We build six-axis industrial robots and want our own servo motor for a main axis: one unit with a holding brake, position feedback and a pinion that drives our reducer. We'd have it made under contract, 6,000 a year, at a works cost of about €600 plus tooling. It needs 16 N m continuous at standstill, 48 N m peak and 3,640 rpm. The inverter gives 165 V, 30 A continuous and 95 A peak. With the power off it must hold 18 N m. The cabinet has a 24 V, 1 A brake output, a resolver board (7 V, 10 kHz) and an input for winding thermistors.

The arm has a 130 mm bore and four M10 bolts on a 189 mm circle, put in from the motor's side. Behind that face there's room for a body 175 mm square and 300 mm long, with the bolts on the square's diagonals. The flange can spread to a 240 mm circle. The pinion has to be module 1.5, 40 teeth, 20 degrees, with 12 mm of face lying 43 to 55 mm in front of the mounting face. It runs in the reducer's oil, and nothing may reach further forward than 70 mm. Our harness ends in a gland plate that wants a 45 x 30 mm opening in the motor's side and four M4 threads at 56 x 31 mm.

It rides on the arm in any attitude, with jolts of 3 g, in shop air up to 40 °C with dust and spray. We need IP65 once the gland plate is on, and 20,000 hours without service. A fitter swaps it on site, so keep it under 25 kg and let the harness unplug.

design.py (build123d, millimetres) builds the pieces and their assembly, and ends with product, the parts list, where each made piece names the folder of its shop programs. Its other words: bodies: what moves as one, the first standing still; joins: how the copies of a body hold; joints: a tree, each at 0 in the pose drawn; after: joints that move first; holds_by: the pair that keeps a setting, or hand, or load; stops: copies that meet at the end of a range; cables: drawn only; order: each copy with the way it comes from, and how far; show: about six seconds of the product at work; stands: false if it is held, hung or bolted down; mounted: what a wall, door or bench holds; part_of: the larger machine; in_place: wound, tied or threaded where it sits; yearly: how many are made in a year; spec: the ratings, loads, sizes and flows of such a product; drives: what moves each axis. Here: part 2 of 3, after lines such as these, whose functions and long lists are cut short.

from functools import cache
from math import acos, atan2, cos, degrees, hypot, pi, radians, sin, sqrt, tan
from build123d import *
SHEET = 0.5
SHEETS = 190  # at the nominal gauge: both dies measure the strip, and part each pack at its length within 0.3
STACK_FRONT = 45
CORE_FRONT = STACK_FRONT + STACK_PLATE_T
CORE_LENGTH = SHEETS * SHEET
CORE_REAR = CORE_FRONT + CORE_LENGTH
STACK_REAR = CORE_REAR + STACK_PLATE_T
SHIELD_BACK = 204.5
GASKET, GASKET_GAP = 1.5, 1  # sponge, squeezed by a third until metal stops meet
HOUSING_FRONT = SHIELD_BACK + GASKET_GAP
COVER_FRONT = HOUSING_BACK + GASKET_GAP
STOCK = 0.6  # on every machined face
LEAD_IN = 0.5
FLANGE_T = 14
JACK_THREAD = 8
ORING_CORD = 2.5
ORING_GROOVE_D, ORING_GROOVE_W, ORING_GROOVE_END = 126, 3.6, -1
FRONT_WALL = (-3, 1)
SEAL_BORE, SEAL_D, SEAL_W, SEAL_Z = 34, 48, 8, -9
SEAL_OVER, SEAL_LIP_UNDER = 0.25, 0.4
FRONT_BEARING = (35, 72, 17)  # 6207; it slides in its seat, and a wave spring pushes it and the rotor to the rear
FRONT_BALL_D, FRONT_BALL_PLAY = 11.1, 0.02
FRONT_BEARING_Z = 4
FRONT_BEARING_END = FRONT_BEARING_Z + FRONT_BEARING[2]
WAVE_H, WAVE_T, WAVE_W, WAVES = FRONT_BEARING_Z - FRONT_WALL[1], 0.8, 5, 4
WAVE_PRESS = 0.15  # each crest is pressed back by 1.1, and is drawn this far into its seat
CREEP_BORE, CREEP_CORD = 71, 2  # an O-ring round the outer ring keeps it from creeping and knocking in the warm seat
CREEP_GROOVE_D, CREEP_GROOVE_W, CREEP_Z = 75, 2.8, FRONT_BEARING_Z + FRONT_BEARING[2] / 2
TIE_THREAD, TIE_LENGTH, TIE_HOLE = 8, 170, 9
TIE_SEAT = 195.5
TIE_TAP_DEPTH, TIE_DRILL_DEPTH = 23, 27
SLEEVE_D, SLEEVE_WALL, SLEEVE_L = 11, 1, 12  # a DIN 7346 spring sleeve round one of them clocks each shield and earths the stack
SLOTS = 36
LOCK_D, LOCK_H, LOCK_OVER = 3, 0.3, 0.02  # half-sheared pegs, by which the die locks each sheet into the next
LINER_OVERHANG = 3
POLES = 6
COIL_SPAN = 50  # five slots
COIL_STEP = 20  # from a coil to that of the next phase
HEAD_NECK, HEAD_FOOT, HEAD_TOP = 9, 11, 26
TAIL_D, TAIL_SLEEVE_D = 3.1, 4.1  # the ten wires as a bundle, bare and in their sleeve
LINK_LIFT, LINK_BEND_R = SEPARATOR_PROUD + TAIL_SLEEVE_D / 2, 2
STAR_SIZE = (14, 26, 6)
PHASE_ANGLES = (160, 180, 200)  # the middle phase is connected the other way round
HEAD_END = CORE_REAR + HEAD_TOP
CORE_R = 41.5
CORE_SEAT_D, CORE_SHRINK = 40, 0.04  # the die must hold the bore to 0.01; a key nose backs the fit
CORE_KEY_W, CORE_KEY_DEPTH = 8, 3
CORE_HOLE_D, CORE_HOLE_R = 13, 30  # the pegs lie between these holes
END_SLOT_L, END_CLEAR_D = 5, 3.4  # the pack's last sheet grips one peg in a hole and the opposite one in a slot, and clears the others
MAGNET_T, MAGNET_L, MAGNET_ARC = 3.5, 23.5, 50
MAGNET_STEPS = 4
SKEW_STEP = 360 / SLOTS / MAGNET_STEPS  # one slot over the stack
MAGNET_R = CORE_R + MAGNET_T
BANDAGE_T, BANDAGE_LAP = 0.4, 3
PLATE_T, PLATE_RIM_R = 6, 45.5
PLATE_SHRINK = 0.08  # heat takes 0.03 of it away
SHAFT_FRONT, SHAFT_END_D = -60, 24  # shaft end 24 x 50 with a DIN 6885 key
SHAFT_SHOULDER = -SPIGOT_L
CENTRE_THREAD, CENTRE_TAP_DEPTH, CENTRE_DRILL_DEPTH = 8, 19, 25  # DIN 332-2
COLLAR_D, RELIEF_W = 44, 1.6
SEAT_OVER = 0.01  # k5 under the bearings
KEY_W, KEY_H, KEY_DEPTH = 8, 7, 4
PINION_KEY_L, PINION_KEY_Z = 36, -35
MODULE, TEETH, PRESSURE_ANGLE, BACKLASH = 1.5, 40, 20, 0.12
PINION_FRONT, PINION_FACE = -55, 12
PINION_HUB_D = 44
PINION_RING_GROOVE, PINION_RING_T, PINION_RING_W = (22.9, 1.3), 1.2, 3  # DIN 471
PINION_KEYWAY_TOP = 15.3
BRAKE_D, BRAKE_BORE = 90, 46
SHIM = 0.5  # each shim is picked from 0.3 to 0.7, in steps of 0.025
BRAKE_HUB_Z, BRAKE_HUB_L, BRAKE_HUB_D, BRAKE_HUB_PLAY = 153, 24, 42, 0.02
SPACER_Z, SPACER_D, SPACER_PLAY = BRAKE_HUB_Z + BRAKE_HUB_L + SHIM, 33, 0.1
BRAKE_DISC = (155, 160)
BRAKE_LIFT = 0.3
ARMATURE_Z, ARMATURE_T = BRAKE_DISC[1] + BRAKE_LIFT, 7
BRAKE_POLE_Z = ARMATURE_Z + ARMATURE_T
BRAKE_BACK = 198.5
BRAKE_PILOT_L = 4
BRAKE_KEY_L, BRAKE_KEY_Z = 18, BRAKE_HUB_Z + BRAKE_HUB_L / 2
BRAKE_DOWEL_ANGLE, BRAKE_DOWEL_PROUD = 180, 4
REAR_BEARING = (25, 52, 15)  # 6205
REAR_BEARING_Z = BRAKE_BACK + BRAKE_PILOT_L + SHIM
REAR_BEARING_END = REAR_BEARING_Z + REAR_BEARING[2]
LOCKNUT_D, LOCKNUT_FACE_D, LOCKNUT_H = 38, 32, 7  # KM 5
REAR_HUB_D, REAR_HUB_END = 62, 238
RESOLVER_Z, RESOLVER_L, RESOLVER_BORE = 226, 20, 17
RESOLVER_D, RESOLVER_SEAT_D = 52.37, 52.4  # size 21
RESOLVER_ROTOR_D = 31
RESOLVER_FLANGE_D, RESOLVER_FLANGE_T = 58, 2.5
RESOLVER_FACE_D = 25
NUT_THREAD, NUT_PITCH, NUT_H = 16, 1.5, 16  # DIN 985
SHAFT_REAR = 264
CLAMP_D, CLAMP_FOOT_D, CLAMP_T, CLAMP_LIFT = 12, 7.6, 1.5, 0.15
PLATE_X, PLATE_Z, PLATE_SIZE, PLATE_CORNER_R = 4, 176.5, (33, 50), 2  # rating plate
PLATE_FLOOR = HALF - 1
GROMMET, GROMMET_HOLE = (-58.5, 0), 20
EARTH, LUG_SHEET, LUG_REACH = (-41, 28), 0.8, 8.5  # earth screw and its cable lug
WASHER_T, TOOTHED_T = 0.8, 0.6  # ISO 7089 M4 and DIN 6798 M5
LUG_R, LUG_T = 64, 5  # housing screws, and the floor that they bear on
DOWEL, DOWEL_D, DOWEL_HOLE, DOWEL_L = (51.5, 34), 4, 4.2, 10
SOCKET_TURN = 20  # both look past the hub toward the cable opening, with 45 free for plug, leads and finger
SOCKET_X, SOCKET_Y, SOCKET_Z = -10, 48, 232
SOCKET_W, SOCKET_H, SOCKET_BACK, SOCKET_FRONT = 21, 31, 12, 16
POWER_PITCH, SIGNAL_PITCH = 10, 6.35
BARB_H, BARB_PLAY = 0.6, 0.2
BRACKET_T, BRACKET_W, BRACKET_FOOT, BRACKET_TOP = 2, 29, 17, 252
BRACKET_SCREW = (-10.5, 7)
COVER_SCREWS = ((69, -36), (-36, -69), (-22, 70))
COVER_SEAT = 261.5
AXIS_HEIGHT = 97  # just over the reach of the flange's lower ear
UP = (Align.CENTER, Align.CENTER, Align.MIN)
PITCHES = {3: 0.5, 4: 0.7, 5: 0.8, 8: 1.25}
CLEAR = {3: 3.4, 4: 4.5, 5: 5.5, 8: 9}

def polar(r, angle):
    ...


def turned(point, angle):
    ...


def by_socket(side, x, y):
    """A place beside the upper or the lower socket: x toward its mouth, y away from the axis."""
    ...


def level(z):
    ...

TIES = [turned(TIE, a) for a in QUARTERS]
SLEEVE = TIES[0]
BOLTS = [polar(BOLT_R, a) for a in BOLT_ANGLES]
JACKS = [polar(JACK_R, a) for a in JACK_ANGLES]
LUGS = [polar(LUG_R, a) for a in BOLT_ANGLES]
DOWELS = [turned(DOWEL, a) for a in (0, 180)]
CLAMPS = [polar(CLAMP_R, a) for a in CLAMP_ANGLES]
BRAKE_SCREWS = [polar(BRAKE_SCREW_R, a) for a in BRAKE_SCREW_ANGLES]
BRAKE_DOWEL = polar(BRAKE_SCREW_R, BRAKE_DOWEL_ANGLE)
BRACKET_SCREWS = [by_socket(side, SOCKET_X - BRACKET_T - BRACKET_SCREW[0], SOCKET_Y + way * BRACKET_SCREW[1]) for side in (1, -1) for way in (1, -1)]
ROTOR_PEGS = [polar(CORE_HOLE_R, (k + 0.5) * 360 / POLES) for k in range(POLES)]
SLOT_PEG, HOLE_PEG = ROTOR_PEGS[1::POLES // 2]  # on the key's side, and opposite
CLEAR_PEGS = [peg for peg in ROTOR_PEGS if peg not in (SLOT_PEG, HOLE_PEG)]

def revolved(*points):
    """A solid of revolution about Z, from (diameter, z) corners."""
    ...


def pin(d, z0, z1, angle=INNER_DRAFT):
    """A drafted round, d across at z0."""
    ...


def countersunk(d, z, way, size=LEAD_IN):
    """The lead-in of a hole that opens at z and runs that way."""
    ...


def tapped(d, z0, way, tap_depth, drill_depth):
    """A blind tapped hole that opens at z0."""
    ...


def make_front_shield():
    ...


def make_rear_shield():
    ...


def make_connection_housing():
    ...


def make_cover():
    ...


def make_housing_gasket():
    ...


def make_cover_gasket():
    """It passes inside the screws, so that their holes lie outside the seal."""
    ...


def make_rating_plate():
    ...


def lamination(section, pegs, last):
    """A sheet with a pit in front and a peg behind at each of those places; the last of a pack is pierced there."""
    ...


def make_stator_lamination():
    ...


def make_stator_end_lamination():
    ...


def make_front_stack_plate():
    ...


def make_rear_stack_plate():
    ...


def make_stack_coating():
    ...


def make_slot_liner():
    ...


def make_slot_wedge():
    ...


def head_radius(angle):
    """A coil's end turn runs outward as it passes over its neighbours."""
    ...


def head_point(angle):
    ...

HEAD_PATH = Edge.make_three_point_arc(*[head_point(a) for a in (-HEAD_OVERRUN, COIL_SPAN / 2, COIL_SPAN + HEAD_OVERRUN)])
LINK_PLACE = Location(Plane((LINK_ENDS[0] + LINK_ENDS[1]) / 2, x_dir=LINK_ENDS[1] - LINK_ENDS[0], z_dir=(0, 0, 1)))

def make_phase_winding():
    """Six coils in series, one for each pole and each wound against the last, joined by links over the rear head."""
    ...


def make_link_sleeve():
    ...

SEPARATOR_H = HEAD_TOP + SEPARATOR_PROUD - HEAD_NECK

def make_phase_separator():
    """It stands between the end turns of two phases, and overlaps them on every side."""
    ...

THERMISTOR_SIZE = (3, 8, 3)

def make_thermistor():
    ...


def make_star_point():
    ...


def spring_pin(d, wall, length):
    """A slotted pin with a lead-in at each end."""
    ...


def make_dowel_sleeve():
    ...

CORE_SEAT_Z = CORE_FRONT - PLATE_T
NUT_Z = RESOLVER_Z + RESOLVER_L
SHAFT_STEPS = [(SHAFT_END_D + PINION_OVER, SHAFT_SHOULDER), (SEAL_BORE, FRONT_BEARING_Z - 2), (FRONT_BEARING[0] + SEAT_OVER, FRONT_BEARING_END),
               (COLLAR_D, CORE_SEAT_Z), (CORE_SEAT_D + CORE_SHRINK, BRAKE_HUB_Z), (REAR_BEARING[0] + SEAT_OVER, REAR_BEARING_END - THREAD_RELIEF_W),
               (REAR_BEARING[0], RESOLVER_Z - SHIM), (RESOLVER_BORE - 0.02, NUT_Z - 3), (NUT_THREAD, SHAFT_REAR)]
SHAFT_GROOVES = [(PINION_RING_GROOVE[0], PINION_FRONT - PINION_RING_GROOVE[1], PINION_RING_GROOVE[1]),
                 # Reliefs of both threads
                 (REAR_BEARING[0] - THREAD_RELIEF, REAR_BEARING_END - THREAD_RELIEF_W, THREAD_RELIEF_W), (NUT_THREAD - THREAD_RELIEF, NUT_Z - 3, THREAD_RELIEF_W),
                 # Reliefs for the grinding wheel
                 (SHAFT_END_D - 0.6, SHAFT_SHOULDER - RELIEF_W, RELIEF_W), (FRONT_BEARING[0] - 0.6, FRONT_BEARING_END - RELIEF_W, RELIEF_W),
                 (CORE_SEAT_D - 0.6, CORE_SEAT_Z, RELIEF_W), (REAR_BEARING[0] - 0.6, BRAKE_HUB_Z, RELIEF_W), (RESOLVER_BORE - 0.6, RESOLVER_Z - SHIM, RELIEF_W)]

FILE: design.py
SHAFT_CHAMFERS = (1, 1, 0.4, 0.5, 0.5, 0, 1, 0.5, 1)
KEYWAYS = [(SHAFT_END_D, PINION_KEY_Z, PINION_KEY_L), (REAR_BEARING[0], BRAKE_KEY_Z, BRAKE_KEY_L)]


def shaft_profile():
    """(diameter, z) from the front end to the rear; each step has a lead-in at the end that faces outward."""
    points, z0 = [], SHAFT_FRONT
    for (d, z1), c in zip(SHAFT_STEPS, SHAFT_CHAMFERS):
        points += [(d - 2 * c, z0), (d, z0 + c)] if z0 <= FRONT_BEARING_END else [(d, z0)]
        points += [(d, z1 - c), (d - 2 * c, z1)] if z1 >= CORE_SEAT_Z else [(d, z1)]
        z0 = z1
    return list(dict.fromkeys(points))


def make_shaft():
    with BuildPart() as shaft:
        add(revolved((0, SHAFT_FRONT), *shaft_profile(), (0, SHAFT_REAR)))
        for d, z, w in SHAFT_GROOVES:
            add(tube(d, COLLAR_D + 1, z, z + w), mode=Mode.SUBTRACT)
        # Keyways for the pinion and the brake, and the long one that drives the core
        for d, z, length in KEYWAYS:
            with BuildSketch(Plane((0, d / 2 - KEY_DEPTH, z), x_dir=(0, 0, 1), z_dir=(0, 1, 0))):
                SlotOverall(length, KEY_W)
            extrude(amount=KEY_H, mode=Mode.SUBTRACT)
        with BuildSketch(Plane((0, CORE_SEAT_D / 2 - CORE_KEY_DEPTH, 0), x_dir=(0, 0, 1), z_dir=(0, 1, 0))):
            SlotCenterPoint(((CORE_FRONT + BRAKE_HUB_Z) / 2, 0), (CORE_FRONT, 0), CORE_KEY_W)
        extrude(amount=KEY_H, mode=Mode.SUBTRACT)
        # Centres
        add(tapped(CENTRE_THREAD, SHAFT_FRONT, 1, CENTRE_TAP_DEPTH, CENTRE_DRILL_DEPTH), mode=Mode.SUBTRACT)
        add(revolved((0, SHAFT_FRONT), (11, SHAFT_FRONT), (0, SHAFT_FRONT + 5.5 / tan(radians(30)))), mode=Mode.SUBTRACT)
        add(revolved((0, SHAFT_REAR), (5, SHAFT_REAR), (0, SHAFT_REAR - 2.5 / tan(radians(30)))), mode=Mode.SUBTRACT)
    return shaft.part


def tooth_gap():
    """The gap between two involute teeth; a tooth stands on +X."""
    pitch_r = MODULE * TEETH / 2
    base_r, root_r, tip_r = pitch_r * cos(radians(PRESSURE_ANGLE)), pitch_r - 1.25 * MODULE, pitch_r + MODULE
    involute = lambda r: tan(acos(base_r / r)) - acos(base_r / r)
    half = lambda r: degrees((pi * MODULE + 2 * BACKLASH) / 4 / pitch_r + involute(r) - involute(pitch_r))
    radii = [base_r + 0.3 + (tip_r - base_r) * k / 4 for k in range(5)]
    middle = 180 / TEETH
    with BuildSketch() as gap:
        with BuildLine():
            flanks = [Spline(*[polar(r, middle + side * half(r)) for r in radii]) for side in (1, -1)]
            Line(flanks[0] @ 1, flanks[1] @ 1)
            ThreePointArc(flanks[0] @ 0, polar(root_r, middle), flanks[1] @ 0)
        make_face()
    return gap.face()


PINION_D = MODULE * (TEETH + 2)
PINION_BACK = PINION_FRONT + PINION_FACE


def pinion_profile():
    """Outside of the blank, as (diameter, z) from the front."""
    return [(PINION_D - 1, PINION_FRONT), (PINION_D, PINION_FRONT + 0.5), (PINION_D, PINION_BACK - 0.5), (PINION_D - 1, PINION_BACK),
            (PINION_HUB_D + 4, PINION_BACK), (PINION_HUB_D, PINION_BACK + 2), (PINION_HUB_D, SHAFT_SHOULDER - 1), (PINION_HUB_D - 2, SHAFT_SHOULDER)]


def make_pinion():
    with BuildPart() as pinion:
        add(revolved((SHAFT_END_D, PINION_FRONT + 0.3), (SHAFT_END_D + 0.6, PINION_FRONT), *pinion_profile(), (SHAFT_END_D + 2, SHAFT_SHOULDER), (SHAFT_END_D, SHAFT_SHOULDER - 1)))
        with BuildSketch(level(PINION_FRONT)):
            with PolarLocations(0, TEETH):
                add(tooth_gap())
        extrude(amount=PINION_FACE, mode=Mode.SUBTRACT)
        with BuildSketch(level(PINION_FRONT)):
            Rectangle(PINION_KEYWAY_TOP, KEY_W, align=(Align.MIN, Align.CENTER))
        extrude(amount=SHAFT_SHOULDER - PINION_FRONT, mode=Mode.SUBTRACT)
    return pinion.part


def rotor_section():
    with BuildSketch() as section:
        Circle(CORE_R)
        Circle(CORE_SEAT_D / 2, mode=Mode.SUBTRACT)
        with Locations((0, CORE_SEAT_D / 2)):
            RectangleRounded(CORE_KEY_W - 0.04, 2 * (CORE_KEY_DEPTH - 0.3), 0.5)
        with PolarLocations(CORE_HOLE_R, POLES):
            Circle(CORE_HOLE_D / 2, mode=Mode.SUBTRACT)
    return section.face()


def make_rotor_lamination():
    return lamination(rotor_section(), ROTOR_PEGS, False)


def make_rotor_end_lamination():
    """One peg places it and a second clocks it; the slot points at the first, so their distance doesn't matter."""
    with BuildPart() as sheet:
        with BuildSketch():
            add(rotor_section())
            with Locations(HOLE_PEG):
                Circle(LOCK_D / 2, mode=Mode.SUBTRACT)
            with Locations(SLOT_PEG):
                SlotOverall(END_SLOT_L, LOCK_D, rotation=90, mode=Mode.SUBTRACT)
            with Locations(*CLEAR_PEGS):
                Circle(END_CLEAR_D / 2, mode=Mode.SUBTRACT)
        extrude(amount=SHEET)
    return sheet.part


def end_plate_profile():
    """(diameter, z) from the face that bears on the core; the rim stands proud of the bandage."""
    return [(2 * MAGNET_R - 0.6, 0), (2 * MAGNET_R, 0.3), (2 * MAGNET_R, BANDAGE_LAP), (2 * PLATE_RIM_R, BANDAGE_LAP), (2 * PLATE_RIM_R, PLATE_T - 0.5), (2 * PLATE_RIM_R - 1, PLATE_T)]


PLATE_BORE = CORE_SEAT_D + CORE_SHRINK - PLATE_SHRINK


def make_rotor_end_plate():
    with BuildPart() as plate:
        add(revolved((PLATE_BORE, LEAD_IN), (PLATE_BORE + 2 * LEAD_IN, 0), *end_plate_profile(), (PLATE_BORE + 2 * LEAD_IN, PLATE_T), (PLATE_BORE, PLATE_T - LEAD_IN)))
    return plate.part


def make_magnet():
    with BuildPart() as tile:
        with BuildSketch(Plane.XZ.rotated((0, 0, -MAGNET_ARC / 2))):
            with Locations((CORE_R + 0.03, 0)):
                Rectangle(MAGNET_T - 0.03, MAGNET_L, align=(Align.MIN, Align.CENTER))
        revolve(axis=Axis.Z, revolution_arc=MAGNET_ARC)
    return tile.part


def tube(bore, d, z0, z1):
    with BuildPart() as ring:
        with BuildSketch(level(z0)):
            Circle(d / 2)
            Circle(bore / 2, mode=Mode.SUBTRACT)
        extrude(amount=z1 - z0)
    return ring.part


def make_bandage():
    return tube(2 * MAGNET_R, 2 * (MAGNET_R + BANDAGE_T), -BANDAGE_LAP, CORE_LENGTH + BANDAGE_LAP)


def parallel_key(length):
    with BuildPart() as key:
        with BuildSketch():
            SlotOverall(length, KEY_W)
        extrude(amount=KEY_H)
    return key.part


def make_pinion_key():
    return parallel_key(PINION_KEY_L)


def make_brake_key():
    return parallel_key(BRAKE_KEY_L)


# ================================================================ Bearings, rings and seals

def ball_track(d):
    bore, outside, width = FRONT_BEARING
    return Pos(0, 0, width / 2) * o_ring((bore + outside) / 2 - d, d)


def make_front_inner_ring():
    with BuildPart() as ring:
        add(tube(FRONT_BEARING[0], 46.8, 0, FRONT_BEARING[2]))
        add(ball_track(FRONT_BALL_D + FRONT_BALL_PLAY), mode=Mode.SUBTRACT)
    return ring.part


def make_front_outer_ring():
    """With its seals, and its balls as one ring"""
    _, d, w = FRONT_BEARING
    with BuildPart() as ring:
        add(revolved((47.4, 0.5), (61, 0.5), (61, 0), (d - 2, 0), (d, 1), (d, w - 1), (d - 2, w), (61, w), (61, w - 0.5), (47.4, w - 0.5)))
        add(ball_track(FRONT_BALL_D))
    return ring.part


def make_rear_inner_ring():
    return tube(REAR_BEARING[0], 33.6, 0, REAR_BEARING[2])


def make_rear_outer_ring():
    _, d, w = REAR_BEARING
    with BuildPart() as ring:
        add(revolved((34.2, 0), (d - 0.6, 0), (d, 0.3), (d, w - 0.3), (d - 0.6, w), (34.2, w)))
    return ring.part


def make_bearing_nut():
    bore = REAR_BEARING[0]
    with BuildPart() as nut:
        add(revolved((bore, 0), (LOCKNUT_FACE_D, 0), (LOCKNUT_D, 1.7), (LOCKNUT_D, LOCKNUT_H), (bore, LOCKNUT_H)))
        with PolarLocations(LOCKNUT_D / 2, 4):
            Box(4, 5, LOCKNUT_H, align=UP, mode=Mode.SUBTRACT)
    return nut.part


def make_bearing_shim():
    return tube(42.1, REAR_BEARING[1] - 0.2, 0, SHIM)


def make_pinion_ring():
    """A tapered ring with two eyes."""
    r = PINION_RING_GROOVE[0] / 2
    with BuildPart() as ring:
        with BuildSketch():
            with Locations((PINION_RING_W / 4, 0)):
                Circle(r + 0.75 * PINION_RING_W)
            Circle(r, mode=Mode.SUBTRACT)
            with Locations(*[polar(r + 2.4, 180 + side * degrees(4 / r)) for side in (1, -1)]):
                Circle(2.3)
                Circle(1, mode=Mode.SUBTRACT)
            with Locations((-r, 0)):
                Rectangle(4 * PINION_RING_W, 2, mode=Mode.SUBTRACT)
        extrude(amount=PINION_RING_T)
    return ring.part


def make_wave_spring():
    """Squeezed; it is 5.2 high when free."""
    outer, rise, steps = FRONT_BEARING[1] / 2 - 0.4, (WAVE_H - WAVE_T) / 2 + WAVE_PRESS, 8 * WAVES
    rims = [Edge.make_spline([Vector(*polar(r, 5 + 350 * k / steps), rise * (1 + cos(2 * pi * WAVES * k / steps))) for k in range(steps + 1)]) for r in (outer - WAVE_W, outer)]
    with BuildPart() as spring:
        add(Solid.extrude(Face.make_surface_from_curves(*rims), (0, 0, WAVE_T)))
    return spring.part


def make_shaft_seal():
    """The lip faces the gear oil."""
    d, lip = SEAL_D + SEAL_OVER, SEAL_BORE - SEAL_LIP_UNDER
    with BuildPart() as seal:
        add(revolved((SEAL_D - 3, 0), (SEAL_D - 0.6, 0), (d, 0.5), (d, SEAL_W - 0.8), (SEAL_D - 0.3, SEAL_W), (SEAL_BORE + 2, SEAL_W),
                     (SEAL_BORE + 2, 5), (lip, 2.9), (lip, 2.5), (SEAL_BORE + 2, 1), (SEAL_BORE + 5.5, 1), (SEAL_BORE + 5.5, SEAL_W - 2), (SEAL_D - 3, SEAL_W - 2)))
    return seal.part


def o_ring(bore, cord):
    with BuildPart() as ring:
        Torus((bore + cord) / 2, cord / 2)
    return ring.part


def make_flange_o_ring():
    return o_ring(ORING_GROOVE_D, ORING_CORD)


def make_bearing_o_ring():
    return o_ring(CREEP_BORE, CREEP_CORD)


# ================================================================ Brake and resolver

def make_brake_field():
    """The outside of the bought field body; its pilot enters the shield's bore."""
    pilot = REAR_BEARING[1] - 0.03
    with BuildPart() as field:
        add(revolved((BRAKE_BORE, BRAKE_POLE_Z), (58, BRAKE_POLE_Z), (58, BRAKE_POLE_Z + 1.5), (78, BRAKE_POLE_Z + 1.5), (78, BRAKE_POLE_Z), (BRAKE_D - 1, BRAKE_POLE_Z),
                     (BRAKE_D, BRAKE_POLE_Z + 0.5), (BRAKE_D, BRAKE_BACK), (pilot, BRAKE_BACK), (pilot, BRAKE_BACK + BRAKE_PILOT_L - 0.5),
                     (pilot - 1, BRAKE_BACK + BRAKE_PILOT_L), (BRAKE_BORE, BRAKE_BACK + BRAKE_PILOT_L)))
        with Locations(*BRAKE_SCREWS):
            add(pin(5, BRAKE_BACK, BRAKE_BACK - 10, 0), mode=Mode.SUBTRACT)
        with Locations(BRAKE_DOWEL):
            add(pin(DOWEL_HOLE, BRAKE_BACK, BRAKE_BACK - BRAKE_DOWEL_PROUD - 2, 0), mode=Mode.SUBTRACT)
            add(countersunk(DOWEL_HOLE, BRAKE_BACK, -1), mode=Mode.SUBTRACT)
    return field.part


def make_brake_armature():
    return tube(BRAKE_HUB_D + 0.2, BRAKE_D - 1, ARMATURE_Z, BRAKE_POLE_Z)


def make_brake_hub():
    z0, z1, bore = BRAKE_HUB_Z, BRAKE_HUB_Z + BRAKE_HUB_L, REAR_BEARING[0] + SEAT_OVER + BRAKE_HUB_PLAY
    with BuildPart() as hub:
        add(revolved((bore, z0 + 0.5), (bore + 1, z0), (BRAKE_HUB_D, z0), (BRAKE_HUB_D + 4, BRAKE_DISC[0]), (BRAKE_D - 6, BRAKE_DISC[0]),
                     (BRAKE_D - 6, BRAKE_DISC[1]), (BRAKE_HUB_D, BRAKE_DISC[1]), (BRAKE_HUB_D, z1), (bore, z1)))
        with BuildSketch(level(z0)):
            Rectangle(KEY_W, REAR_BEARING[0] / 2 + 3.3, align=(Align.CENTER, Align.MIN))
        extrude(amount=BRAKE_HUB_L, mode=Mode.SUBTRACT)
    return hub.part


def make_brake_shim():
    return tube(REAR_BEARING[0] + 0.1, 35, 0, SHIM)


SPACER_BORE, SPACER_L, SPACER_CHAMFER = REAR_BEARING[0] + SPACER_PLAY, REAR_BEARING_Z - SPACER_Z, 0.3


def make_brake_spacer():
    with BuildPart() as spacer:
        add(tube(SPACER_BORE, SPACER_D, 0, SPACER_L))
        chamfer(spacer.edges().filter_by(GeomType.CIRCLE), SPACER_CHAMFER)
    return spacer.part


def make_brake_dowel():
    return spring_pin(DOWEL_D, 0.8, DOWEL_L)


def make_resolver_shim():
    return tube(RESOLVER_BORE + 0.1, 24, 0, SHIM)


def make_resolver_stator():
    d, bore, flange = RESOLVER_D, RESOLVER_ROTOR_D + 0.8, REAR_HUB_END + RESOLVER_FLANGE_T
    with BuildPart() as stator:
        add(revolved((bore, RESOLVER_Z), (d - 1, RESOLVER_Z), (d, RESOLVER_Z + 0.5), (d, REAR_HUB_END), (RESOLVER_FLANGE_D, REAR_HUB_END),
                     (RESOLVER_FLANGE_D, flange), (d - 2, flange), (d - 2, NUT_Z), (bore, NUT_Z)))
    return stator.part


def make_resolver_rotor():
    with BuildPart() as rotor:
        add(revolved((RESOLVER_BORE, RESOLVER_Z + 0.4), (RESOLVER_BORE + 0.8, RESOLVER_Z), (RESOLVER_FACE_D, RESOLVER_Z), (RESOLVER_ROTOR_D, RESOLVER_Z + 2),
                     (RESOLVER_ROTOR_D, NUT_Z - 2), (RESOLVER_FACE_D, NUT_Z), (RESOLVER_BORE, NUT_Z)))
    return rotor.part


def make_resolver_clamp():
    """Its foot stands clear of the hub, so that the lip squeezes the resolver's flange."""
    top = RESOLVER_FLANGE_T + CLAMP_T
    with BuildPart() as clamp:
        add(revolved((3.2, CLAMP_LIFT), (CLAMP_FOOT_D, CLAMP_LIFT), (CLAMP_FOOT_D, RESOLVER_FLANGE_T), (CLAMP_D, RESOLVER_FLANGE_T), (CLAMP_D, top), (3.2, top)))
    return clamp.part


def make_resolver_nut():
    with BuildPart() as nut:
        with BuildSketch():
            RegularPolygon(12, 6, major_radius=False)
        extrude(amount=NUT_H)
        add(revolved((NUT_THREAD, 0), (24, 0), (28, 1.5), (28, 9), (23, 10.5), (23, NUT_H - 1), (21, NUT_H), (NUT_THREAD, NUT_H)), mode=Mode.INTERSECT)
    return nut.part


# ================================================================ Sockets, brackets and lead fittings

BRACKET_H = BRACKET_TOP - SHIELD_BACK
BRACKET_WINDOW = (SOCKET_W + 0.2, SOCKET_H + 0.2)


def make_socket_bracket():
    """Its foot lies on z = 0 and points to -X; the web's outer face is x = 0."""
    with BuildPart() as bracket:
        with BuildSketch(Plane.XZ) as side:
            Polygon((-BRACKET_FOOT, 0), (0, 0), (0, BRACKET_H), (-BRACKET_T, BRACKET_H), (-BRACKET_T, BRACKET_T), (-BRACKET_FOOT, BRACKET_T), align=None)
            fillet(side.vertices().sort_by_distance((0, 0))[0], 2 * BRACKET_T)
            fillet(side.vertices().sort_by_distance((-BRACKET_T, BRACKET_T))[0], BRACKET_T)
        extrude(amount=BRACKET_W / 2, both=True)
        fillet(bracket.edges().filter_by(Axis.X).group_by(Axis.Z)[-1] + bracket.edges().filter_by(Axis.Z).group_by(Axis.X)[0], 2)
        with Locations(*[(BRACKET_SCREW[0], way * BRACKET_SCREW[1]) for way in (1, -1)]):
            Cylinder(CLEAR[4] / 2, BRACKET_T, align=UP, mode=Mode.SUBTRACT)
        with BuildSketch(Plane.YZ):
            with Locations((0, SOCKET_Z - SHIELD_BACK)):
                RectangleRounded(*BRACKET_WINDOW, 0.8)
        extrude(amount=-BRACKET_T, mode=Mode.SUBTRACT)
    return bracket.part


def socket(rows, pitch, key_side):
    """A panel socket that snaps into the bracket; its mouth faces +X, and a rib keys its plug."""
    with BuildPart() as shell:
        with BuildSketch(Plane.YZ):
            RectangleRounded(SOCKET_W, SOCKET_H, 0.8)
        extrude(amount=-SOCKET_BACK)
        with BuildSketch(Plane.YZ):
            RectangleRounded(SOCKET_W + 3, SOCKET_H + 3, 1)
        extrude(amount=SOCKET_FRONT)
        with BuildSketch(Plane.YZ.offset(SOCKET_FRONT)):
            RectangleRounded(SOCKET_W, SOCKET_H, 0.8)
            with Locations((key_side * 4, SOCKET_H / 2)):
                Rectangle(2, 3, mode=Mode.SUBTRACT)
            with GridLocations(pitch, pitch, 2, rows):
                Circle(pitch / 5, mode=Mode.SUBTRACT)
        extrude(amount=4 - SOCKET_FRONT, mode=Mode.SUBTRACT)
        # Two barbs behind the web; they stand on arms that give
        catch = -BRACKET_T - BARB_PLAY
        for way in (1, -1):
            with BuildSketch(Plane.XZ):
                Polygon((catch, way * SOCKET_H / 2), (catch, way * (SOCKET_H / 2 + BARB_H)), (catch - 5, way * SOCKET_H / 2), align=None)
            extrude(amount=3, both=True)
    return shell.part


def make_power_socket():
    return socket(3, POWER_PITCH, 1)


def make_signal_socket():
    return socket(4, SIGNAL_PITCH, -1)


def make_grommet():
    z0, z1 = BRAKE_BACK - STOCK, SHIELD_BACK
    with BuildPart() as grommet:
        add(revolved((16, z0 - 1.5), (GROMMET_HOLE + 0.5, z0 - 1.5), (GROMMET_HOLE + 1.5, z0), (GROMMET_HOLE - 0.4, z0), (GROMMET_HOLE + 0.2, z1),
                     (GROMMET_HOLE + 3, z1), (GROMMET_HOLE + 2, z1 + 1.5), (16, z1 + 1.5)))
    return grommet.part


def make_earth_lug():
    """A ring lug whose barrel is turned up."""
    with BuildPart() as lug:
        with BuildSketch():
            SlotCenterPoint((LUG_REACH / 2, 0), (0, 0), 9)
            Circle(2.65, mode=Mode.SUBTRACT)
        extrude(amount=LUG_SHEET)
        with Locations((LUG_REACH, 0)):
            Cylinder(2.8, 8, align=UP)
    return lug.part


# ================================================================ Screws, washers and pins

def cap_screw(d, length, lobed=False):
    head, key = {3: (5.5, 2.5), 4: (7, 3), 5: (8.5, 4), 8: (13, 6)}[d]
    tip = min(0.12 * d, 0.6)
    with BuildPart() as screw:
        add(revolved((0, -length), (d - 2 * tip, -length), (d, tip - length), (d, 0), (head, 0), (head, 0.9 * d), (head - 0.18 * d, d), (0, d)))
        with BuildSketch(level(d)):
            if lobed:
                Circle(3.4)
                with PolarLocations(3.7, 6):
                    Circle(1.25, mode=Mode.SUBTRACT)
            else:
                RegularPolygon(key / 2, 6, major_radius=False)
        extrude(amount=-0.55 * d, mode=Mode.SUBTRACT)
    return screw.part


def make_tie_screw():
    return cap_screw(TIE_THREAD, TIE_LENGTH)


def make_cover_screw():
    return cap_screw(8, 20, lobed=True)


def make_housing_screw():
    return cap_screw(5, 16)


def make_brake_screw():
    return cap_screw(5, 14)


def make_clamp_screw():
    return cap_screw(3, 10)


def make_bracket_screw():
    return cap_screw(4, 8)


def make_bracket_washer():
    return tube(4.3, 9, 0, WASHER_T)


def make_earth_screw():
    return cap_screw(5, 8)


def make_earth_washer():
    """A toothed washer, pressed flat."""
    with BuildPart() as washer:
        with BuildSketch():
            Circle(5)
            Circle(2.65, mode=Mode.SUBTRACT)
            with PolarLocations(5, 11):
                Rectangle(2.4, 0.6, mode=Mode.SUBTRACT)
        extrude(amount=TOOTHED_T)
    return washer.part


def make_flange_washer():
    return tube(10.5, 20, 0, 2)


def make_housing_dowel():
    return spring_pin(DOWEL_D, 0.8, DOWEL_L)


# ================================================================ Assembly

MOTOR = Pos(0, 0, AXIS_HEIGHT) * Location(Plane.YZ)  # the motor's Z lies along the product's +x
FLIP = Rot(180, 0, 0)


def at(z=0, xy=(0, 0), angle=0):
    return MOTOR * Pos(*xy, z) * Rot(0, 0, angle)


def spot(x, y, z):
    """A point of the motor's frame in the product's."""
    return [z, x, y + AXIS_HEIGHT]


def on_keyway(d, z):
    return MOTOR * Location(Plane((0, d / 2 - KEY_DEPTH, z), x_dir=(0, 0, 1), z_dir=(0, 1, 0)))


def heading(way):
    return degrees(atan2(way.Y, way.X))


def at_socket(side, x, z, angle=0):
    return at(z, by_socket(side, x, SOCKET_Y), angle - side * SOCKET_TURN)


CORE_MIDDLE = CORE_FRONT + CORE_LENGTH / 2
SLOT_ANGLES = [k * 360 / SLOTS for k in range(SLOTS)]
MAGNETS = [(CORE_MIDDLE + (k - (MAGNET_STEPS - 1) / 2) * CORE_LENGTH / MAGNET_STEPS, pole * 360 / POLES + (k - (MAGNET_STEPS - 1) / 2) * SKEW_STEP)
           for pole in range(POLES) for k in range(MAGNET_STEPS)]
# Each coil and each link, as its phase and its angle
COILS = [(phase, a + pole * 360 / POLES) for phase, a in enumerate(PHASE_ANGLES) for pole in range(POLES)]
LINKS = [(phase, a + pole * 360 / POLES) for phase, a in enumerate(PHASE_ANGLES) for pole in range(POLES - 1)]
SEPARATOR_PLACE = Pos(HEAD_PATH.arc_center) * Rot(0, 0, heading(Vector(head_point((COIL_SPAN + COIL_STEP) / 2)) - HEAD_PATH.arc_center))
SEPARATOR_LEVELS = (CORE_FRONT - HEAD_NECK - SEPARATOR_H, CORE_REAR + HEAD_NECK)
HEAD_MIDDLE, HEAD_SLANT = head_radius(COIL_SPAN / 2), heading(Vector(head_point(COIL_SPAN / 2)) - HEAD_PATH.arc_center) - COIL_SPAN / 2
THERMISTOR_ANGLES = [a - 2 * 360 / POLES + COIL_SPAN / 2 for a in PHASE_ANGLES]
STAR_ANGLE, STAR_Z = 245, HEAD_END + LINK_LIFT + TAIL_SLEEVE_D / 2
EARTH_ANGLE = 60

if __name__ == "__main__":
    stator_sheet, rotor_sheet, magnet = make_stator_lamination(), make_rotor_lamination(), make_magnet()
    separator, link_sleeve, thermistor = make_phase_separator(), make_link_sleeve(), make_thermistor()
    liner, wedge, winding, sleeve = make_slot_liner(), make_slot_wedge(), make_phase_winding(), make_dowel_sleeve()
    end_plate, bracket, clamp, dowel, washer = make_rotor_end_plate(), make_socket_bracket(), make_resolver_clamp(), make_housing_dowel(), make_flange_washer()
    tie_screw, cover_screw, housing_screw = make_tie_screw(), make_cover_screw(), make_housing_screw()
    brake_screw, clamp_screw, bracket_screw, bracket_washer = make_brake_screw(), make_clamp_screw(), make_bracket_screw(), make_bracket_washer()
    assembly = Compound(children=[
        at() * make_front_shield(),  # Front shield-1
        at() * make_rear_shield(),  # Rear shield-1
        at() * make_connection_housing(),  # Connection housing-1
        at() * make_cover(),  # Cover-1
        at(HOUSING_FRONT - GASKET) * make_housing_gasket(),  # Housing gasket-1
        at(COVER_FRONT - GASKET) * make_cover_gasket(),  # Cover gasket-1
        at(PLATE_Z, (PLATE_X, PLATE_FLOOR)) * Rot(-90, 0, 0) * make_rating_plate(),  # Rating plate-1

        *[at(CORE_FRONT + k * SHEET) * stator_sheet for k in range(SHEETS - 1)],  # Stator lamination
        at(CORE_REAR - SHEET) * make_stator_end_lamination(),  # Stator end lamination-1
        at(CORE_FRONT) * make_front_stack_plate(),  # Front stack plate-1
        at(CORE_REAR) * make_rear_stack_plate(),  # Rear stack plate-1
        at(STACK_FRONT) * make_stack_coating(),  # Stack coating-1
        *[at(CORE_FRONT - LINER_OVERHANG, angle=a) * liner for a in SLOT_ANGLES],  # Slot liner
        *[at(CORE_FRONT - LINER_OVERHANG, angle=a) * wedge for a in SLOT_ANGLES],  # Slot wedge
        *[at(CORE_MIDDLE, angle=a) * winding for a in PHASE_ANGLES],  # Phase winding
        *[at(z, angle=a) * SEPARATOR_PLACE * separator for z in SEPARATOR_LEVELS for _, a in COILS],  # Phase separator
        *[at(HEAD_END + LINK_LIFT, angle=a) * LINK_PLACE * Rot(0, 90, 0) * link_sleeve for _, a in LINKS],  # Link sleeve
        *[at(HEAD_END, polar(HEAD_MIDDLE, a), a + HEAD_SLANT) * thermistor for a in THERMISTOR_ANGLES],  # Thermistor
        at(STAR_Z, polar(HEAD_MIDDLE, STAR_ANGLE), STAR_ANGLE) * make_star_point(),  # Star point-1
        *[at(z - SLEEVE_L / 2, SLEEVE) * sleeve for z in (STACK_FRONT, STACK_REAR)],  # Dowel sleeve
        *[at(TIE_SEAT, p) * tie_screw for p in TIES],  # Tie screw
        at() * make_shaft(),  # Shaft-1
        at(angle=90) * make_pinion(),  # Pinion-1
        on_keyway(SHAFT_END_D, PINION_KEY_Z) * make_pinion_key(),  # Pinion key-1
        at(PINION_FRONT - PINION_RING_T) * make_pinion_ring(),  # Pinion ring-1
        *[at(CORE_FRONT + k * SHEET) * rotor_sheet for k in range(SHEETS - 1)],  # Rotor lamination
        at(CORE_REAR - SHEET) * make_rotor_end_lamination(),  # Rotor end lamination-1
        at(CORE_FRONT) * FLIP * end_plate,  # Rotor end plate-1
        at(CORE_REAR) * end_plate,  # Rotor end plate-2
        *[at(z, angle=a) * magnet for z, a in MAGNETS],  # Magnet
        at(CORE_FRONT) * make_bandage(),  # Bandage-1
        at(FRONT_BEARING_Z) * make_front_inner_ring(),  # Front inner ring-1
        at(FRONT_BEARING_Z) * make_front_outer_ring(),  # Front outer ring-1
        at(FRONT_WALL[1] - WAVE_PRESS) * make_wave_spring(),  # Wave spring-1
        at(CREEP_Z) * make_bearing_o_ring(),  # Bearing O-ring-1
        at(SEAL_Z) * make_shaft_seal(),  # Shaft seal-1
        at(ORING_GROOVE_END - ORING_GROOVE_W / 2) * make_flange_o_ring(),  # Flange O-ring-1
        *[at(FLANGE_T, p) * washer for p in BOLTS[:2]],  # Flange washer
        at(REAR_BEARING_Z) * make_rear_inner_ring(),  # Rear inner ring-1
        at(REAR_BEARING_Z) * make_rear_outer_ring(),  # Rear outer ring-1
        at(REAR_BEARING_Z - SHIM) * make_bearing_shim(),  # Bearing shim-1
        at(REAR_BEARING_END) * make_bearing_nut(),  # Bearing nut-1
        at() * make_brake_field(),  # Brake field-1
        at() * make_brake_armature(),  # Brake armature-1
        at() * make_brake_hub(),  # Brake hub-1
        on_keyway(REAR_BEARING[0], BRAKE_KEY_Z) * make_brake_key(),  # Brake key-1
        at(SPACER_Z - SHIM) * make_brake_shim(),  # Brake shim-1
        at(SPACER_Z) * make_brake_spacer(),  # Brake spacer-1
        at(BRAKE_BACK - BRAKE_DOWEL_PROUD, BRAKE_DOWEL) * make_brake_dowel(),  # Brake dowel-1
        *[at(SHIELD_BACK, p) * brake_screw for p in BRAKE_SCREWS],  # Brake screw
        at(RESOLVER_Z - SHIM) * make_resolver_shim(),  # Resolver shim-1
        at() * make_resolver_stator(),  # Resolver stator-1
        at() * make_resolver_rotor(),  # Resolver rotor-1
        at(NUT_Z) * make_resolver_nut(),  # Resolver nut-1
        *[at(REAR_HUB_END, p) * clamp for p in CLAMPS],  # Resolver clamp
        *[at(REAR_HUB_END + RESOLVER_FLANGE_T + CLAMP_T, p) * clamp_screw for p in CLAMPS],  # Clamp screw
        *[at_socket(side, SOCKET_X - BRACKET_T, SHIELD_BACK, 180) * bracket for side in (1, -1)],  # Socket bracket
        *[at(SHIELD_BACK + BRACKET_T, p) * bracket_washer for p in BRACKET_SCREWS],  # Bracket washer
        *[at(SHIELD_BACK + BRACKET_T + WASHER_T, p) * bracket_screw for p in BRACKET_SCREWS],  # Bracket screw
        at_socket(1, SOCKET_X, SOCKET_Z) * make_power_socket(),  # Power socket-1
        at_socket(-1, SOCKET_X, SOCKET_Z) * make_signal_socket(),  # Signal socket-1
        at(0, GROMMET) * make_grommet(),  # Grommet-1
        at(SHIELD_BACK, EARTH, EARTH_ANGLE) * make_earth_lug(),  # Earth lug-1
        at(SHIELD_BACK + LUG_SHEET, EARTH) * make_earth_washer(),  # Earth washer-1
        at(SHIELD_BACK + LUG_SHEET + TOOTHED_T, EARTH) * make_earth_screw(),  # Earth screw-1
        *[at(SHIELD_BACK - DOWEL_L / 2, p) * dowel for p in DOWELS],  # Housing dowel
        *[at(HOUSING_FRONT + LUG_T, p) * housing_screw for p in LUGS],  # Housing screw
        *[at(COVER_SEAT, p) * cover_screw for p in COVER_SCREWS],  # Cover screw
    ])


# ================================================================ Product

def copies(piece, count):
    return [f"{piece}-{k + 1}" for k in range(count)]


def thread(male, d, z0, z1, xy=(0, 0), pitch=None):
    return {"male": male, "d": d, "pitch": pitch or PITCHES[d], "from": [*xy, z0], "to": [*xy, z1]}


def made(folder, material, finish, **more):
    return {"folder": folder, "material": material, "finish": finish, **more}


def bought(name, material, finish, grams, **more):
    return {"bought": name, "material": material, "finish": finish, "grams": grams, **more}


def lead(d, colour, *points):
    """A lead through points (x, y, z, direction) of the motor's frame; it runs from each to the next in two arcs."""
    stations = [(Vector(p[:3]), Vector(p[3:]).normalized()) for p in points]
    path = stations[:1]
    for (a, way_a), (b, way_b) in zip(stations, stations[1:]):
        chord, ahead = b - a, (b - a).dot(way_a + way_b)
        reach = chord.dot(chord) / (ahead + sqrt(ahead ** 2 + 2 * (1 - way_a.dot(way_b)) * chord.dot(chord)))
        knee_a, knee_b = a + way_a * reach, b - way_b * reach
        path += [((knee_a + knee_b) / 2, (knee_b - knee_a).normalized()), (b, way_b)]
    return {"d": d, "finish": colour + " plastic", "through": [["frame", spot(*p), [way.Z, way.X, way.Y]] for p, way in path]}


def through_grommet(dx, dy):
    return [(GROMMET[0] + dx, GROMMET[1] + dy, z, 0, 0, 1) for z in (BRAKE_BACK - 2, SHIELD_BACK + 1)]


def passing(r, angle, z, bearing, rise=0):
    """A place that a lead passes; its bearing is 0 outward and 90 counter-clockwise."""
    return (*polar(r, angle), z, *polar(cos(radians(rise)), angle + bearing), sin(radians(rise)))


def to_socket(side, outward, up):
    """A lead's end, at the back of the upper or lower socket; its contact is so many pitches from the middle."""
    pitch = POWER_PITCH if side > 0 else SIGNAL_PITCH
    return (*by_socket(side, SOCKET_X - SOCKET_BACK, SOCKET_Y + outward * pitch), SOCKET_Z + up * pitch, *by_socket(side, 1, 0), 0)


def line_end(phase):
    """Where a phase's lead rises from the rear head."""
    return passing(*(OUTER_END if phase == 1 else INNER_END)[phase], HEAD_END, 0, 90)


def star_tail(phase, row, *by):
    """A phase's other end, which runs along the rear head and over a link into the splice."""
    start = passing(*(INNER_END if phase == 1 else OUTER_END)[phase], HEAD_END + TAIL_SLEEVE_D / 2, 90, 15)
    mouth = turned((HEAD_MIDDLE + row * (TAIL_SLEEVE_D + 0.2), -STAR_SIZE[1] / 2), STAR_ANGLE)
    return lead(TAIL_SLEEVE_D, "white", start, *by, (*mouth, STAR_Z + STAR_SIZE[2] / 2, *polar(1, STAR_ANGLE + 90), 0))


def on_thermistor(k, turn, way):
    """A lead's end on top of a bead; it leaves (1) or arrives (-1)."""
    return passing(HEAD_MIDDLE, THERMISTOR_ANGLES[k] + turn, HEAD_END + THERMISTOR_SIZE[2], 0, 90 * way)


def on_resolver(angle):
    return passing(21, angle, NUT_Z, 0, 90)


def put(names, way=(1, 0, 0), travel=40, **more):
    return {"put": [names] if isinstance(names, str) else names, "from": list(way), "travel": travel, **more}


ORANGE = "#d9560f paint"
FRONT, ABOVE = (-1, 0, 0), (0, 0, 1)
STATOR_SHEETS = [*copies("Stator lamination", SHEETS - 1), "Stator end lamination-1"]
ROTOR_SHEETS = [*copies("Rotor lamination", SHEETS - 1), "Rotor end lamination-1"]
SEPARATORS, LINK_SLEEVES, THERMISTORS = copies("Phase separator", 2 * len(COILS)), copies("Link sleeve", len(LINKS)), copies("Thermistor", 3)
LINERS, WEDGES, PHASES, TILES = copies("Slot liner", SLOTS), copies("Slot wedge", SLOTS), copies("Phase winding", 3), copies("Magnet", len(MAGNETS))
BRAKE = "permanent-magnet holding brake 24 V 0.9 A 22 N m, 90 x 50, bore 25"
RESOLVER = "frameless brushless resolver size 21, 7 V 10 kHz, bore 17"
FRONT_BEARING_NAME = "deep-groove ball bearing 6207-2RS 35 x 72 x 17"
# The two ends of each phase, as radius and angle
INNER_END = [(head_radius(0), a) for a in PHASE_ANGLES]
OUTER_END = [(head_radius(COIL_SPAN), a + COIL_SPAN - 360 / POLES) for a in PHASE_ANGLES]
BARREL = turned((LUG_REACH, 0), EARTH_ANGLE)

product = {
    "name": "Robot servo motor with pinion",
    "yearly": 6000,
    "pieces": {
        "Front shield": made("front_shield", "aluminium A380", ORANGE, threads=[*[thread(False, TIE_THREAD, STACK_FRONT, STACK_FRONT - TIE_TAP_DEPTH, p) for p in TIES],
                                                                                 *[thread(False, JACK_THREAD, 0, FLANGE_T, p) for p in JACKS]]),
        "Rear shield": made("rear_shield", "aluminium A380", ORANGE),
        "Connection housing": made("connection_housing", "aluminium A380", ORANGE),
        "Cover": made("cover", "aluminium A380", ORANGE),
        "Housing gasket": made("housing_gasket", "foam", "black rubber"),  # closed-cell nitrile sponge, self-adhesive on one side
        "Cover gasket": made("cover_gasket", "foam", "black rubber"),  # closed-cell nitrile sponge, self-adhesive on one side
        "Rating plate": made("rating_plate", "PET", "aluminium"),  # metallised, self-adhesive film
        "Stator lamination": made("stator_lamination", "electrical steel M400-50A", "steel"),
        "Stator end lamination": made("stator_end_lamination", "electrical steel M400-50A", "steel"),
        "Front stack plate": made("front_stack_plate", "mild steel S235", "steel"),
        "Rear stack plate": made("rear_stack_plate", "mild steel S235", "steel"),
        "Slot liner": made("slot_liner", "card", "#e8e0c8 plastic", flexible=True),
        "Slot wedge": made("slot_wedge", "card", "#d8cba4 plastic", flexible=True),
        "Phase separator": made("phase_separator", "card", "#e8e0c8 plastic", flexible=True),
        "Shaft": made("shaft", "steel C45", "steel", threads=[thread(True, REAR_BEARING[0], REAR_BEARING_END, RESOLVER_Z - SHIM, pitch=NUT_PITCH),
                                                              thread(True, NUT_THREAD, NUT_Z, SHAFT_REAR, pitch=NUT_PITCH)]),
        "Brake spacer": made("brake_spacer", "steel C45", "steel"),
        "Pinion": made("pinion", "case-hardening steel 16MnCr5", "#5d5b52 steel"),
        "Rotor lamination": made("rotor_lamination", "electrical steel M400-50A", "steel"),
        "Rotor end lamination": made("rotor_end_lamination", "electrical steel M400-50A", "steel"),
        "Rotor end plate": made("rotor_end_plate", "aluminium 6061-T6", "aluminium"),
        "Socket bracket": made("socket_bracket", "structural steel S355", "zinc steel"),
        # Only the wire is bought: the maker winds the coils, draws them in and laces them
        "Phase winding": bought("enamelled copper wire 0.8 class F, 10 in hand, wound as 6 coils of 6 turns, 165 V 27 A", "copper", "copper", 600),
        "Link sleeve": bought("silicone-coated glass-fibre sleeving 3 x 0.5, class H, 2.5 kV", "silicone", "white rubber", 0.1),
        "Stack coating": bought("two-pack epoxy resin primer and top coat, 0.3 thick as cured", "epoxy resin", ORANGE, 24),
        "Thermistor": bought("PTC thermistor 150 C for windings, DIN 44081, sleeved", "ceramic", "blue plastic", 0.3),
        "Star point": bought("insulated crimp splice 16 mm2, class H", "copper", "yellow plastic", 6),
        "Magnet": bought("NdFeB arc magnet N38SH R45 x R41.5 x 50 deg x 23.5", "NdFeB", "nickel", 23.5),
        "Bandage": bought("glass-fibre banding tape with epoxy, 0.4 thick as wound", "glass fibre", "#b7b98a plastic", 22),
        "Dowel sleeve": bought("slotted spring sleeve DIN 7346 11 x 12", "spring steel", "blackened steel", 3),
        "Pinion key": bought("parallel key DIN 6885 A 8 x 7 x 36", "steel", "steel", 15),
        "Brake key": bought("parallel key DIN 6885 A 8 x 7 x 18", "steel", "steel", 7),
        "Front inner ring": bought(FRONT_BEARING_NAME, "steel", "steel", 90),
        "Front outer ring": bought(FRONT_BEARING_NAME, "steel", "steel", 200),
        "Rear inner ring": {"bought": "BEARING 6205"},  # 6205-2RS, sealed and greased for life
        "Rear outer ring": {"bought": "BEARING 6205"},
        "Bearing nut": bought("slotted lock nut DIN 981 KM 5, M25x1.5, with thread locker", "steel", "steel", 25, threads=[thread(False, REAR_BEARING[0], 0, LOCKNUT_H, pitch=NUT_PITCH)]),
        "Bearing shim": bought("shim ring DIN 988 42 x 52 x 0.5", "steel", "steel", 3),
        "Bearing O-ring": {"bought": f"ORING {CREEP_BORE}x{CREEP_CORD}", "material": "rubber FKM"},
        "Pinion ring": bought("circlip DIN 471 24 x 1.2", "spring steel", "blackened steel", 2, flexible=True),
        "Brake shim": bought("shim ring DIN 988 25 x 35 x 0.5", "steel", "steel", 2),
        "Brake dowel": bought("slotted spring pin ISO 8752 4 x 10", "spring steel", "blackened steel", 0.6),
        "Resolver shim": bought("shim ring DIN 988 17 x 24 x 0.5", "steel", "steel", 1),
        "Wave spring": bought("wave spring washer for a 72 bearing, free height 5.2, 300 N at 3", "spring steel", "blackened steel", 6, flexible=True),
        "Shaft seal": bought("radial shaft seal DIN 3760 A 34 x 48 x 8 FKM", "rubber FKM", "#5a3426 rubber", 11),
        "Flange O-ring": {"bought": "ORING 126x2.5", "material": "rubber NBR"},
        "Brake field": bought(BRAKE, "steel", "zinc steel", 1080, threads=[thread(False, 5, BRAKE_BACK, BRAKE_BACK - 10, p) for p in BRAKE_SCREWS]),
        "Brake armature": bought(BRAKE, "steel", "blackened steel", 265),
        "Brake hub": bought(BRAKE, "steel", "steel", 330),
        "Resolver stator": bought(RESOLVER, "steel", "steel", 170),
        "Resolver rotor": bought(RESOLVER, "steel", "copper", 65),
        "Resolver clamp": bought("synchro clamp M3, 12 x 4", "stainless steel", "stainless steel", 2),
        "Resolver nut": bought("self-locking nut DIN 985 M16x1.5", "steel", "zinc steel", 32, threads=[thread(False, NUT_THREAD, 0, NUT_H, pitch=NUT_PITCH)]),
        "Power socket": bought("keyed snap-in panel socket, 6 poles at 10, 600 V 57 A, 120 A for 2 s, to 130 C", "PA6-GF30 V0", "white plastic", 32),
        "Signal socket": bought("keyed snap-in panel socket, 8 poles at 6.35, 50 V 3 A, to 130 C", "PA6-GF30 V0", "black plastic", 18),
        "Grommet": bought("rubber grommet 16 x 20 x 6.5", "rubber", "black rubber", 2),
        "Earth lug": bought("ring cable lug M5 4 mm2, 90 degrees", "copper", "tin", 2),
        "Earth washer": bought("toothed lock washer DIN 6798 A 5.3", "spring steel", "zinc steel", 0.3),
        "Earth screw": {"bought": "ISO4762 M5x8", "finish": "zinc steel"},
        # The six kinds of screw below come with a patch of thread locker, DIN 267-27
        "Tie screw": {"bought": "ISO4762 M8x170", "finish": ORANGE},
        "Cover screw": bought("hexalobular socket cap screw ISO 14579 M8x20", "steel", ORANGE, 14, threads=[thread(True, 8, 0, -20)]),
        "Housing screw": {"bought": "ISO4762 M5x16"},
        "Brake screw": {"bought": "ISO4762 M5x14"},
        "Clamp screw": {"bought": "ISO4762 M3x10"},
        "Bracket screw": {"bought": "ISO4762 M4x8"},
        "Bracket washer": {"bought": "ISO7089 M4"},
        "Housing dowel": bought("slotted spring pin ISO 8752 4 x 10", "spring steel", "blackened steel", 0.6),
        "Flange washer": {"bought": "ISO7089 M10", "finish": "steel"},
    },
    "bodies": {
        "frame": ["Front shield-1"],
        "rotor": ["Shaft-1", "Pinion-1", "Pinion key-1", "Pinion ring-1", *ROTOR_SHEETS, *copies("Rotor end plate", 2), *TILES, "Bandage-1", "Front inner ring-1",
                  "Rear inner ring-1", "Bearing nut-1", "Brake hub-1", "Brake key-1", "Brake shim-1", "Brake spacer-1",
                  "Resolver shim-1", "Resolver rotor-1", "Resolver nut-1"],
        "armature": ["Brake armature-1"],
    },
    "joins": [
        # The die locks the sheets into two packs; the rotor's pack and its end plates are warmed and shrunk on
        *[[sheet, following, "press"] for sheet, following in zip(ROTOR_SHEETS, ROTOR_SHEETS[1:])],
        *[[name, "Shaft-1", "press"] for name in ("Pinion-1", "Front inner ring-1", "Rear inner ring-1", *copies("Rotor end plate", 2), *ROTOR_SHEETS)],
        # Four laser seams, one in the root of each recess, run from plate to plate over every sheet; they stiffen the pack and earth it
        *[[sheet, following, "weld"] for sheet, following in zip(["Front stack plate-1", *STATOR_SHEETS], [*STATOR_SHEETS, "Rear stack plate-1"])],
        # A magnet is glued to all the sheets under it, and the bandage to all magnets as well
        *[[tile, ROTOR_SHEETS[int((z - CORE_FRONT) / SHEET)], "glue"] for tile, (z, _) in zip(TILES, MAGNETS)],
        *[["Bandage-1", plate, "glue"] for plate in copies("Rotor end plate", 2)],
        # The heads are laced, and one dip in resin bonds winding, insulation, thermistors and star point wherever they touch
        *[[liner, STATOR_SHEETS[SHEETS // 2], "glue"] for liner in LINERS],
        *[[wedge, liner, "glue"] for wedge, liner in zip(WEDGES, LINERS)],
        *[[phase, LINERS[round(a * SLOTS / 360)], "glue"] for phase, a in zip(PHASES, PHASE_ANGLES)],
        *[[separator, PHASES[phase], "glue"] for separator, (phase, _) in zip(SEPARATORS, 2 * COILS)],
        *[[sleeve, PHASES[phase], "glue"] for sleeve, (phase, _) in zip(LINK_SLEEVES, LINKS)],
        *[[bead, phase, "glue"] for bead, phase in zip(THERMISTORS, PHASES)],
        ["Star point-1", LINK_SLEEVES[POLES - 1], "glue"],
        *[[sleeve, shield, "press"] for sleeve, shield in zip(copies("Dowel sleeve", 2), ("Front shield-1", "Rear shield-1"))],
        ["Brake dowel-1", "Rear shield-1", "press"],
        ["Housing gasket-1", "Connection housing-1", "glue"],
        ["Cover gasket-1", "Cover-1", "glue"],
        *[[dowel, "Rear shield-1", "press"] for dowel in copies("Housing dowel", 2)],
        ["Shaft seal-1", "Front shield-1", "press"],
        ["Power socket-1", "Socket bracket-1", "snap"],
        ["Signal socket-1", "Socket bracket-2", "snap"],
        ["Stack coating-1", STATOR_SHEETS[SHEETS // 2], "glue"],  # paint, which clings to every sheet
        ["Rating plate-1", "Rear shield-1", "glue"],
        *[[washer, "Front shield-1", "glue"] for washer in copies("Flange washer", 2)],
    ],
    "joints": [
        {"name": "rotor", "type": "hinge", "on": "frame", "moves": "rotor", "at": spot(0, 0, 0), "axis": [1, 0, 0], "after": {"brake": BRAKE_LIFT}},
        # The armature hangs on a flat spring, which lifts it when the coil cancels the magnet that holds it shut
        {"name": "brake", "type": "slide", "on": "rotor", "moves": "armature", "at": spot(0, 0, ARMATURE_Z), "axis": [-1, 0, 0], "range": [0, BRAKE_LIFT],
         "holds_by": ["Brake armature-1", "Brake field-1"]},
    ],
    "stops": [{"joint": "brake", "at": 0, "between": ["Brake armature-1", "Brake field-1"]},
              {"joint": "brake", "at": BRAKE_LIFT, "between": ["Brake armature-1", "Brake hub-1"]}],
    # 36 turns a phase and 2.97 mWb a pole generate 143 V at 3640 rpm when cold. With its magnets at 100 C the motor gives 0.60 N m an ampere,
    # so 16 N m takes 27 A; at 84 A saturation leaves 0.58, or 48.9 N m.
    # All three phases act on all magnets, and 16 N m is the torque at stall, which falls to 10.5 at speed
    "drives": [{"joint": "rotor", "by": ["Phase winding-1", "Magnet-2"], "rated": 16, "peak": 48, "speed": 3640 * 6, "brake": True}],
    # Rails, all from the robot's cabinet, which fuses them, through its harness and the two sockets:
    #   inverter, 3 x 165 V, 27 A at stall and 84 A at peak -> power socket -> leads U, V, W of 4 mm2, class H -> phase windings
    #     -> the windings' own tails of 5 mm2, sleeved -> star point
    #   protective earth -> power socket -> green and yellow lead of 4 mm2 -> its own screw in the rear shield
    #     -> spring sleeve and bare register -> rear stack plate -> welded sheets -> front stack plate -> front shield
    #   brake output, 24 V 0.9 A -> power socket -> red and blue leads -> brake coil
    #   measurement board, 7 V 10 kHz 50 mA -> signal socket -> three twisted pairs -> resolver
    #   thermistor input, 2.5 V 1 mA -> signal socket -> two white leads -> three thermistors in series
    # The robot's stop button cuts the inverter and the brake output; the brake then closes by its magnet.
    "cables": [
        lead(3.6, "black", line_end(0), *through_grommet(3.5, 4), to_socket(1, 0.5, -1)),
        lead(3.6, "brown", line_end(1), *through_grommet(-1, 5), to_socket(1, 0.5, 0)),
        lead(3.6, "grey", line_end(2), *through_grommet(5, -0.5), to_socket(1, 0.5, 1)),
        star_tail(0, 1, passing(69, 168, 180, 85, 5)),
        star_tail(1, -1, passing(55, 206, 177, 105, 10)),
        star_tail(2, 0, passing(61, 209, 177, 105, 10)),
        lead(3.6, "#8fb02a", (EARTH[0] + BARREL[0], EARTH[1] + BARREL[1], SHIELD_BACK + 8, 0, 0, 1), to_socket(1, -0.5, -1)),
        lead(1.6, "red", (-BRAKE_D / 2, 0, 185, -1, 0, 0), *through_grommet(1, 2), passing(56, 163, 236, -100, 10), to_socket(1, -0.5, 0)),
        lead(1.6, "blue", (-BRAKE_D / 2, -2, 185, -1, 0, 0), *through_grommet(-5, 3.5), passing(56, 160, 217, -130, 20), to_socket(1, -0.5, 1)),
        lead(1.2, "white", on_thermistor(0, -2, 1), passing(52, 136, 182, 75, 10), *through_grommet(1, -6.5), to_socket(-1, 0.5, -1.5)),
        *[lead(1.2, "white", on_thermistor(k, 2, 1), on_thermistor(k + 1, -2, -1)) for k in (0, 1)],
        lead(1.2, "white", on_thermistor(2, 2, 1), passing(53, 126, 178, 95, 15), *through_grommet(-3.5, -5), to_socket(-1, -0.5, -1.5)),
        lead(2.4, "red", on_resolver(195), passing(34, 223, 251, 75, -30), to_socket(-1, 0, -0.5)),
        lead(2.4, "yellow", on_resolver(204), passing(32, 228, 252, 80, -30), to_socket(-1, 0, 0.5)),
        lead(2.4, "green", on_resolver(213), to_socket(-1, 0, 1.5)),
    ],
    "order": [
        {"group": "front shield", "steps": [
            put("Front shield-1"),
            put("Shaft seal-1", FRONT, 15),
            put("Dowel sleeve-1", travel=15),
            put("Wave spring-1", travel=50),  # grease holds it at the bottom of the seat
            put("Bearing O-ring-1", travel=40)]},
        # Both packs leave the die whole: it presses each sheet on the last
        {"group": "stator pack", "steps": [put(sheet, FRONT, 2) for sheet in reversed(STATOR_SHEETS)]},
        {"group": "rotor pack", "steps": [put(sheet, FRONT, 2) for sheet in reversed(ROTOR_SHEETS)]},
        {"group": "stator", "steps": [
            put("@stator pack"),
            put("Front stack plate-1", FRONT, 10),
            put("Rear stack plate-1", travel=10),  # the pack is pressed and welded on a mandrel, and both plates are turned on it
            {"put": LINERS, "in_place": "threaded"},  # sprung together and pushed through the slots
            *[{"put": [phase], "in_place": "wound"} for phase in PHASES],  # wound on formers and drawn in through the slots' mouths
            {"put": WEDGES, "in_place": "threaded"},  # they go in behind the coils, in the same stroke
            {"put": LINK_SLEEVES, "in_place": "threaded"},
            put(SEPARATORS[:len(COILS)], FRONT, 25),
            {"put": SEPARATORS[len(COILS):], "in_place": "threaded"},  # bent, and slipped in under the links
            put([*THERMISTORS, "Star point-1"], travel=10)]},
        {"group": "rear shield", "steps": [
            put("Rear shield-1"),
            put(["Dowel sleeve-2", "Brake dowel-1"], FRONT, 60),
            put(copies("Housing dowel", 2), travel=15),
            put("Grommet-1", travel=15),
            put(["Rear inner ring-1", "Rear outer ring-1"], FRONT, 80),
            put("Bearing shim-1", FRONT, 65),  # picked so that the brake's pilot nips the outer ring
            put("Brake field-1", FRONT, 65),  # on its pilot and dowel, with its leads toward the grommet
            put(copies("Brake screw", 4), travel=20)]},
        put("Shaft-1"),
        put("Rotor end plate-1", travel=230),
        put("@rotor pack", travel=220),
        put("Rotor end plate-2", travel=125),
        *[put(tile, (0, *polar(1, a)), 10) for tile, (_, a) in zip(TILES, MAGNETS)],
        {"put": ["Bandage-1"], "in_place": "wound"},
        put(["Front outer ring-1", "Front inner ring-1"], FRONT, 85),
        put("Brake key-1", ABOVE, 12),
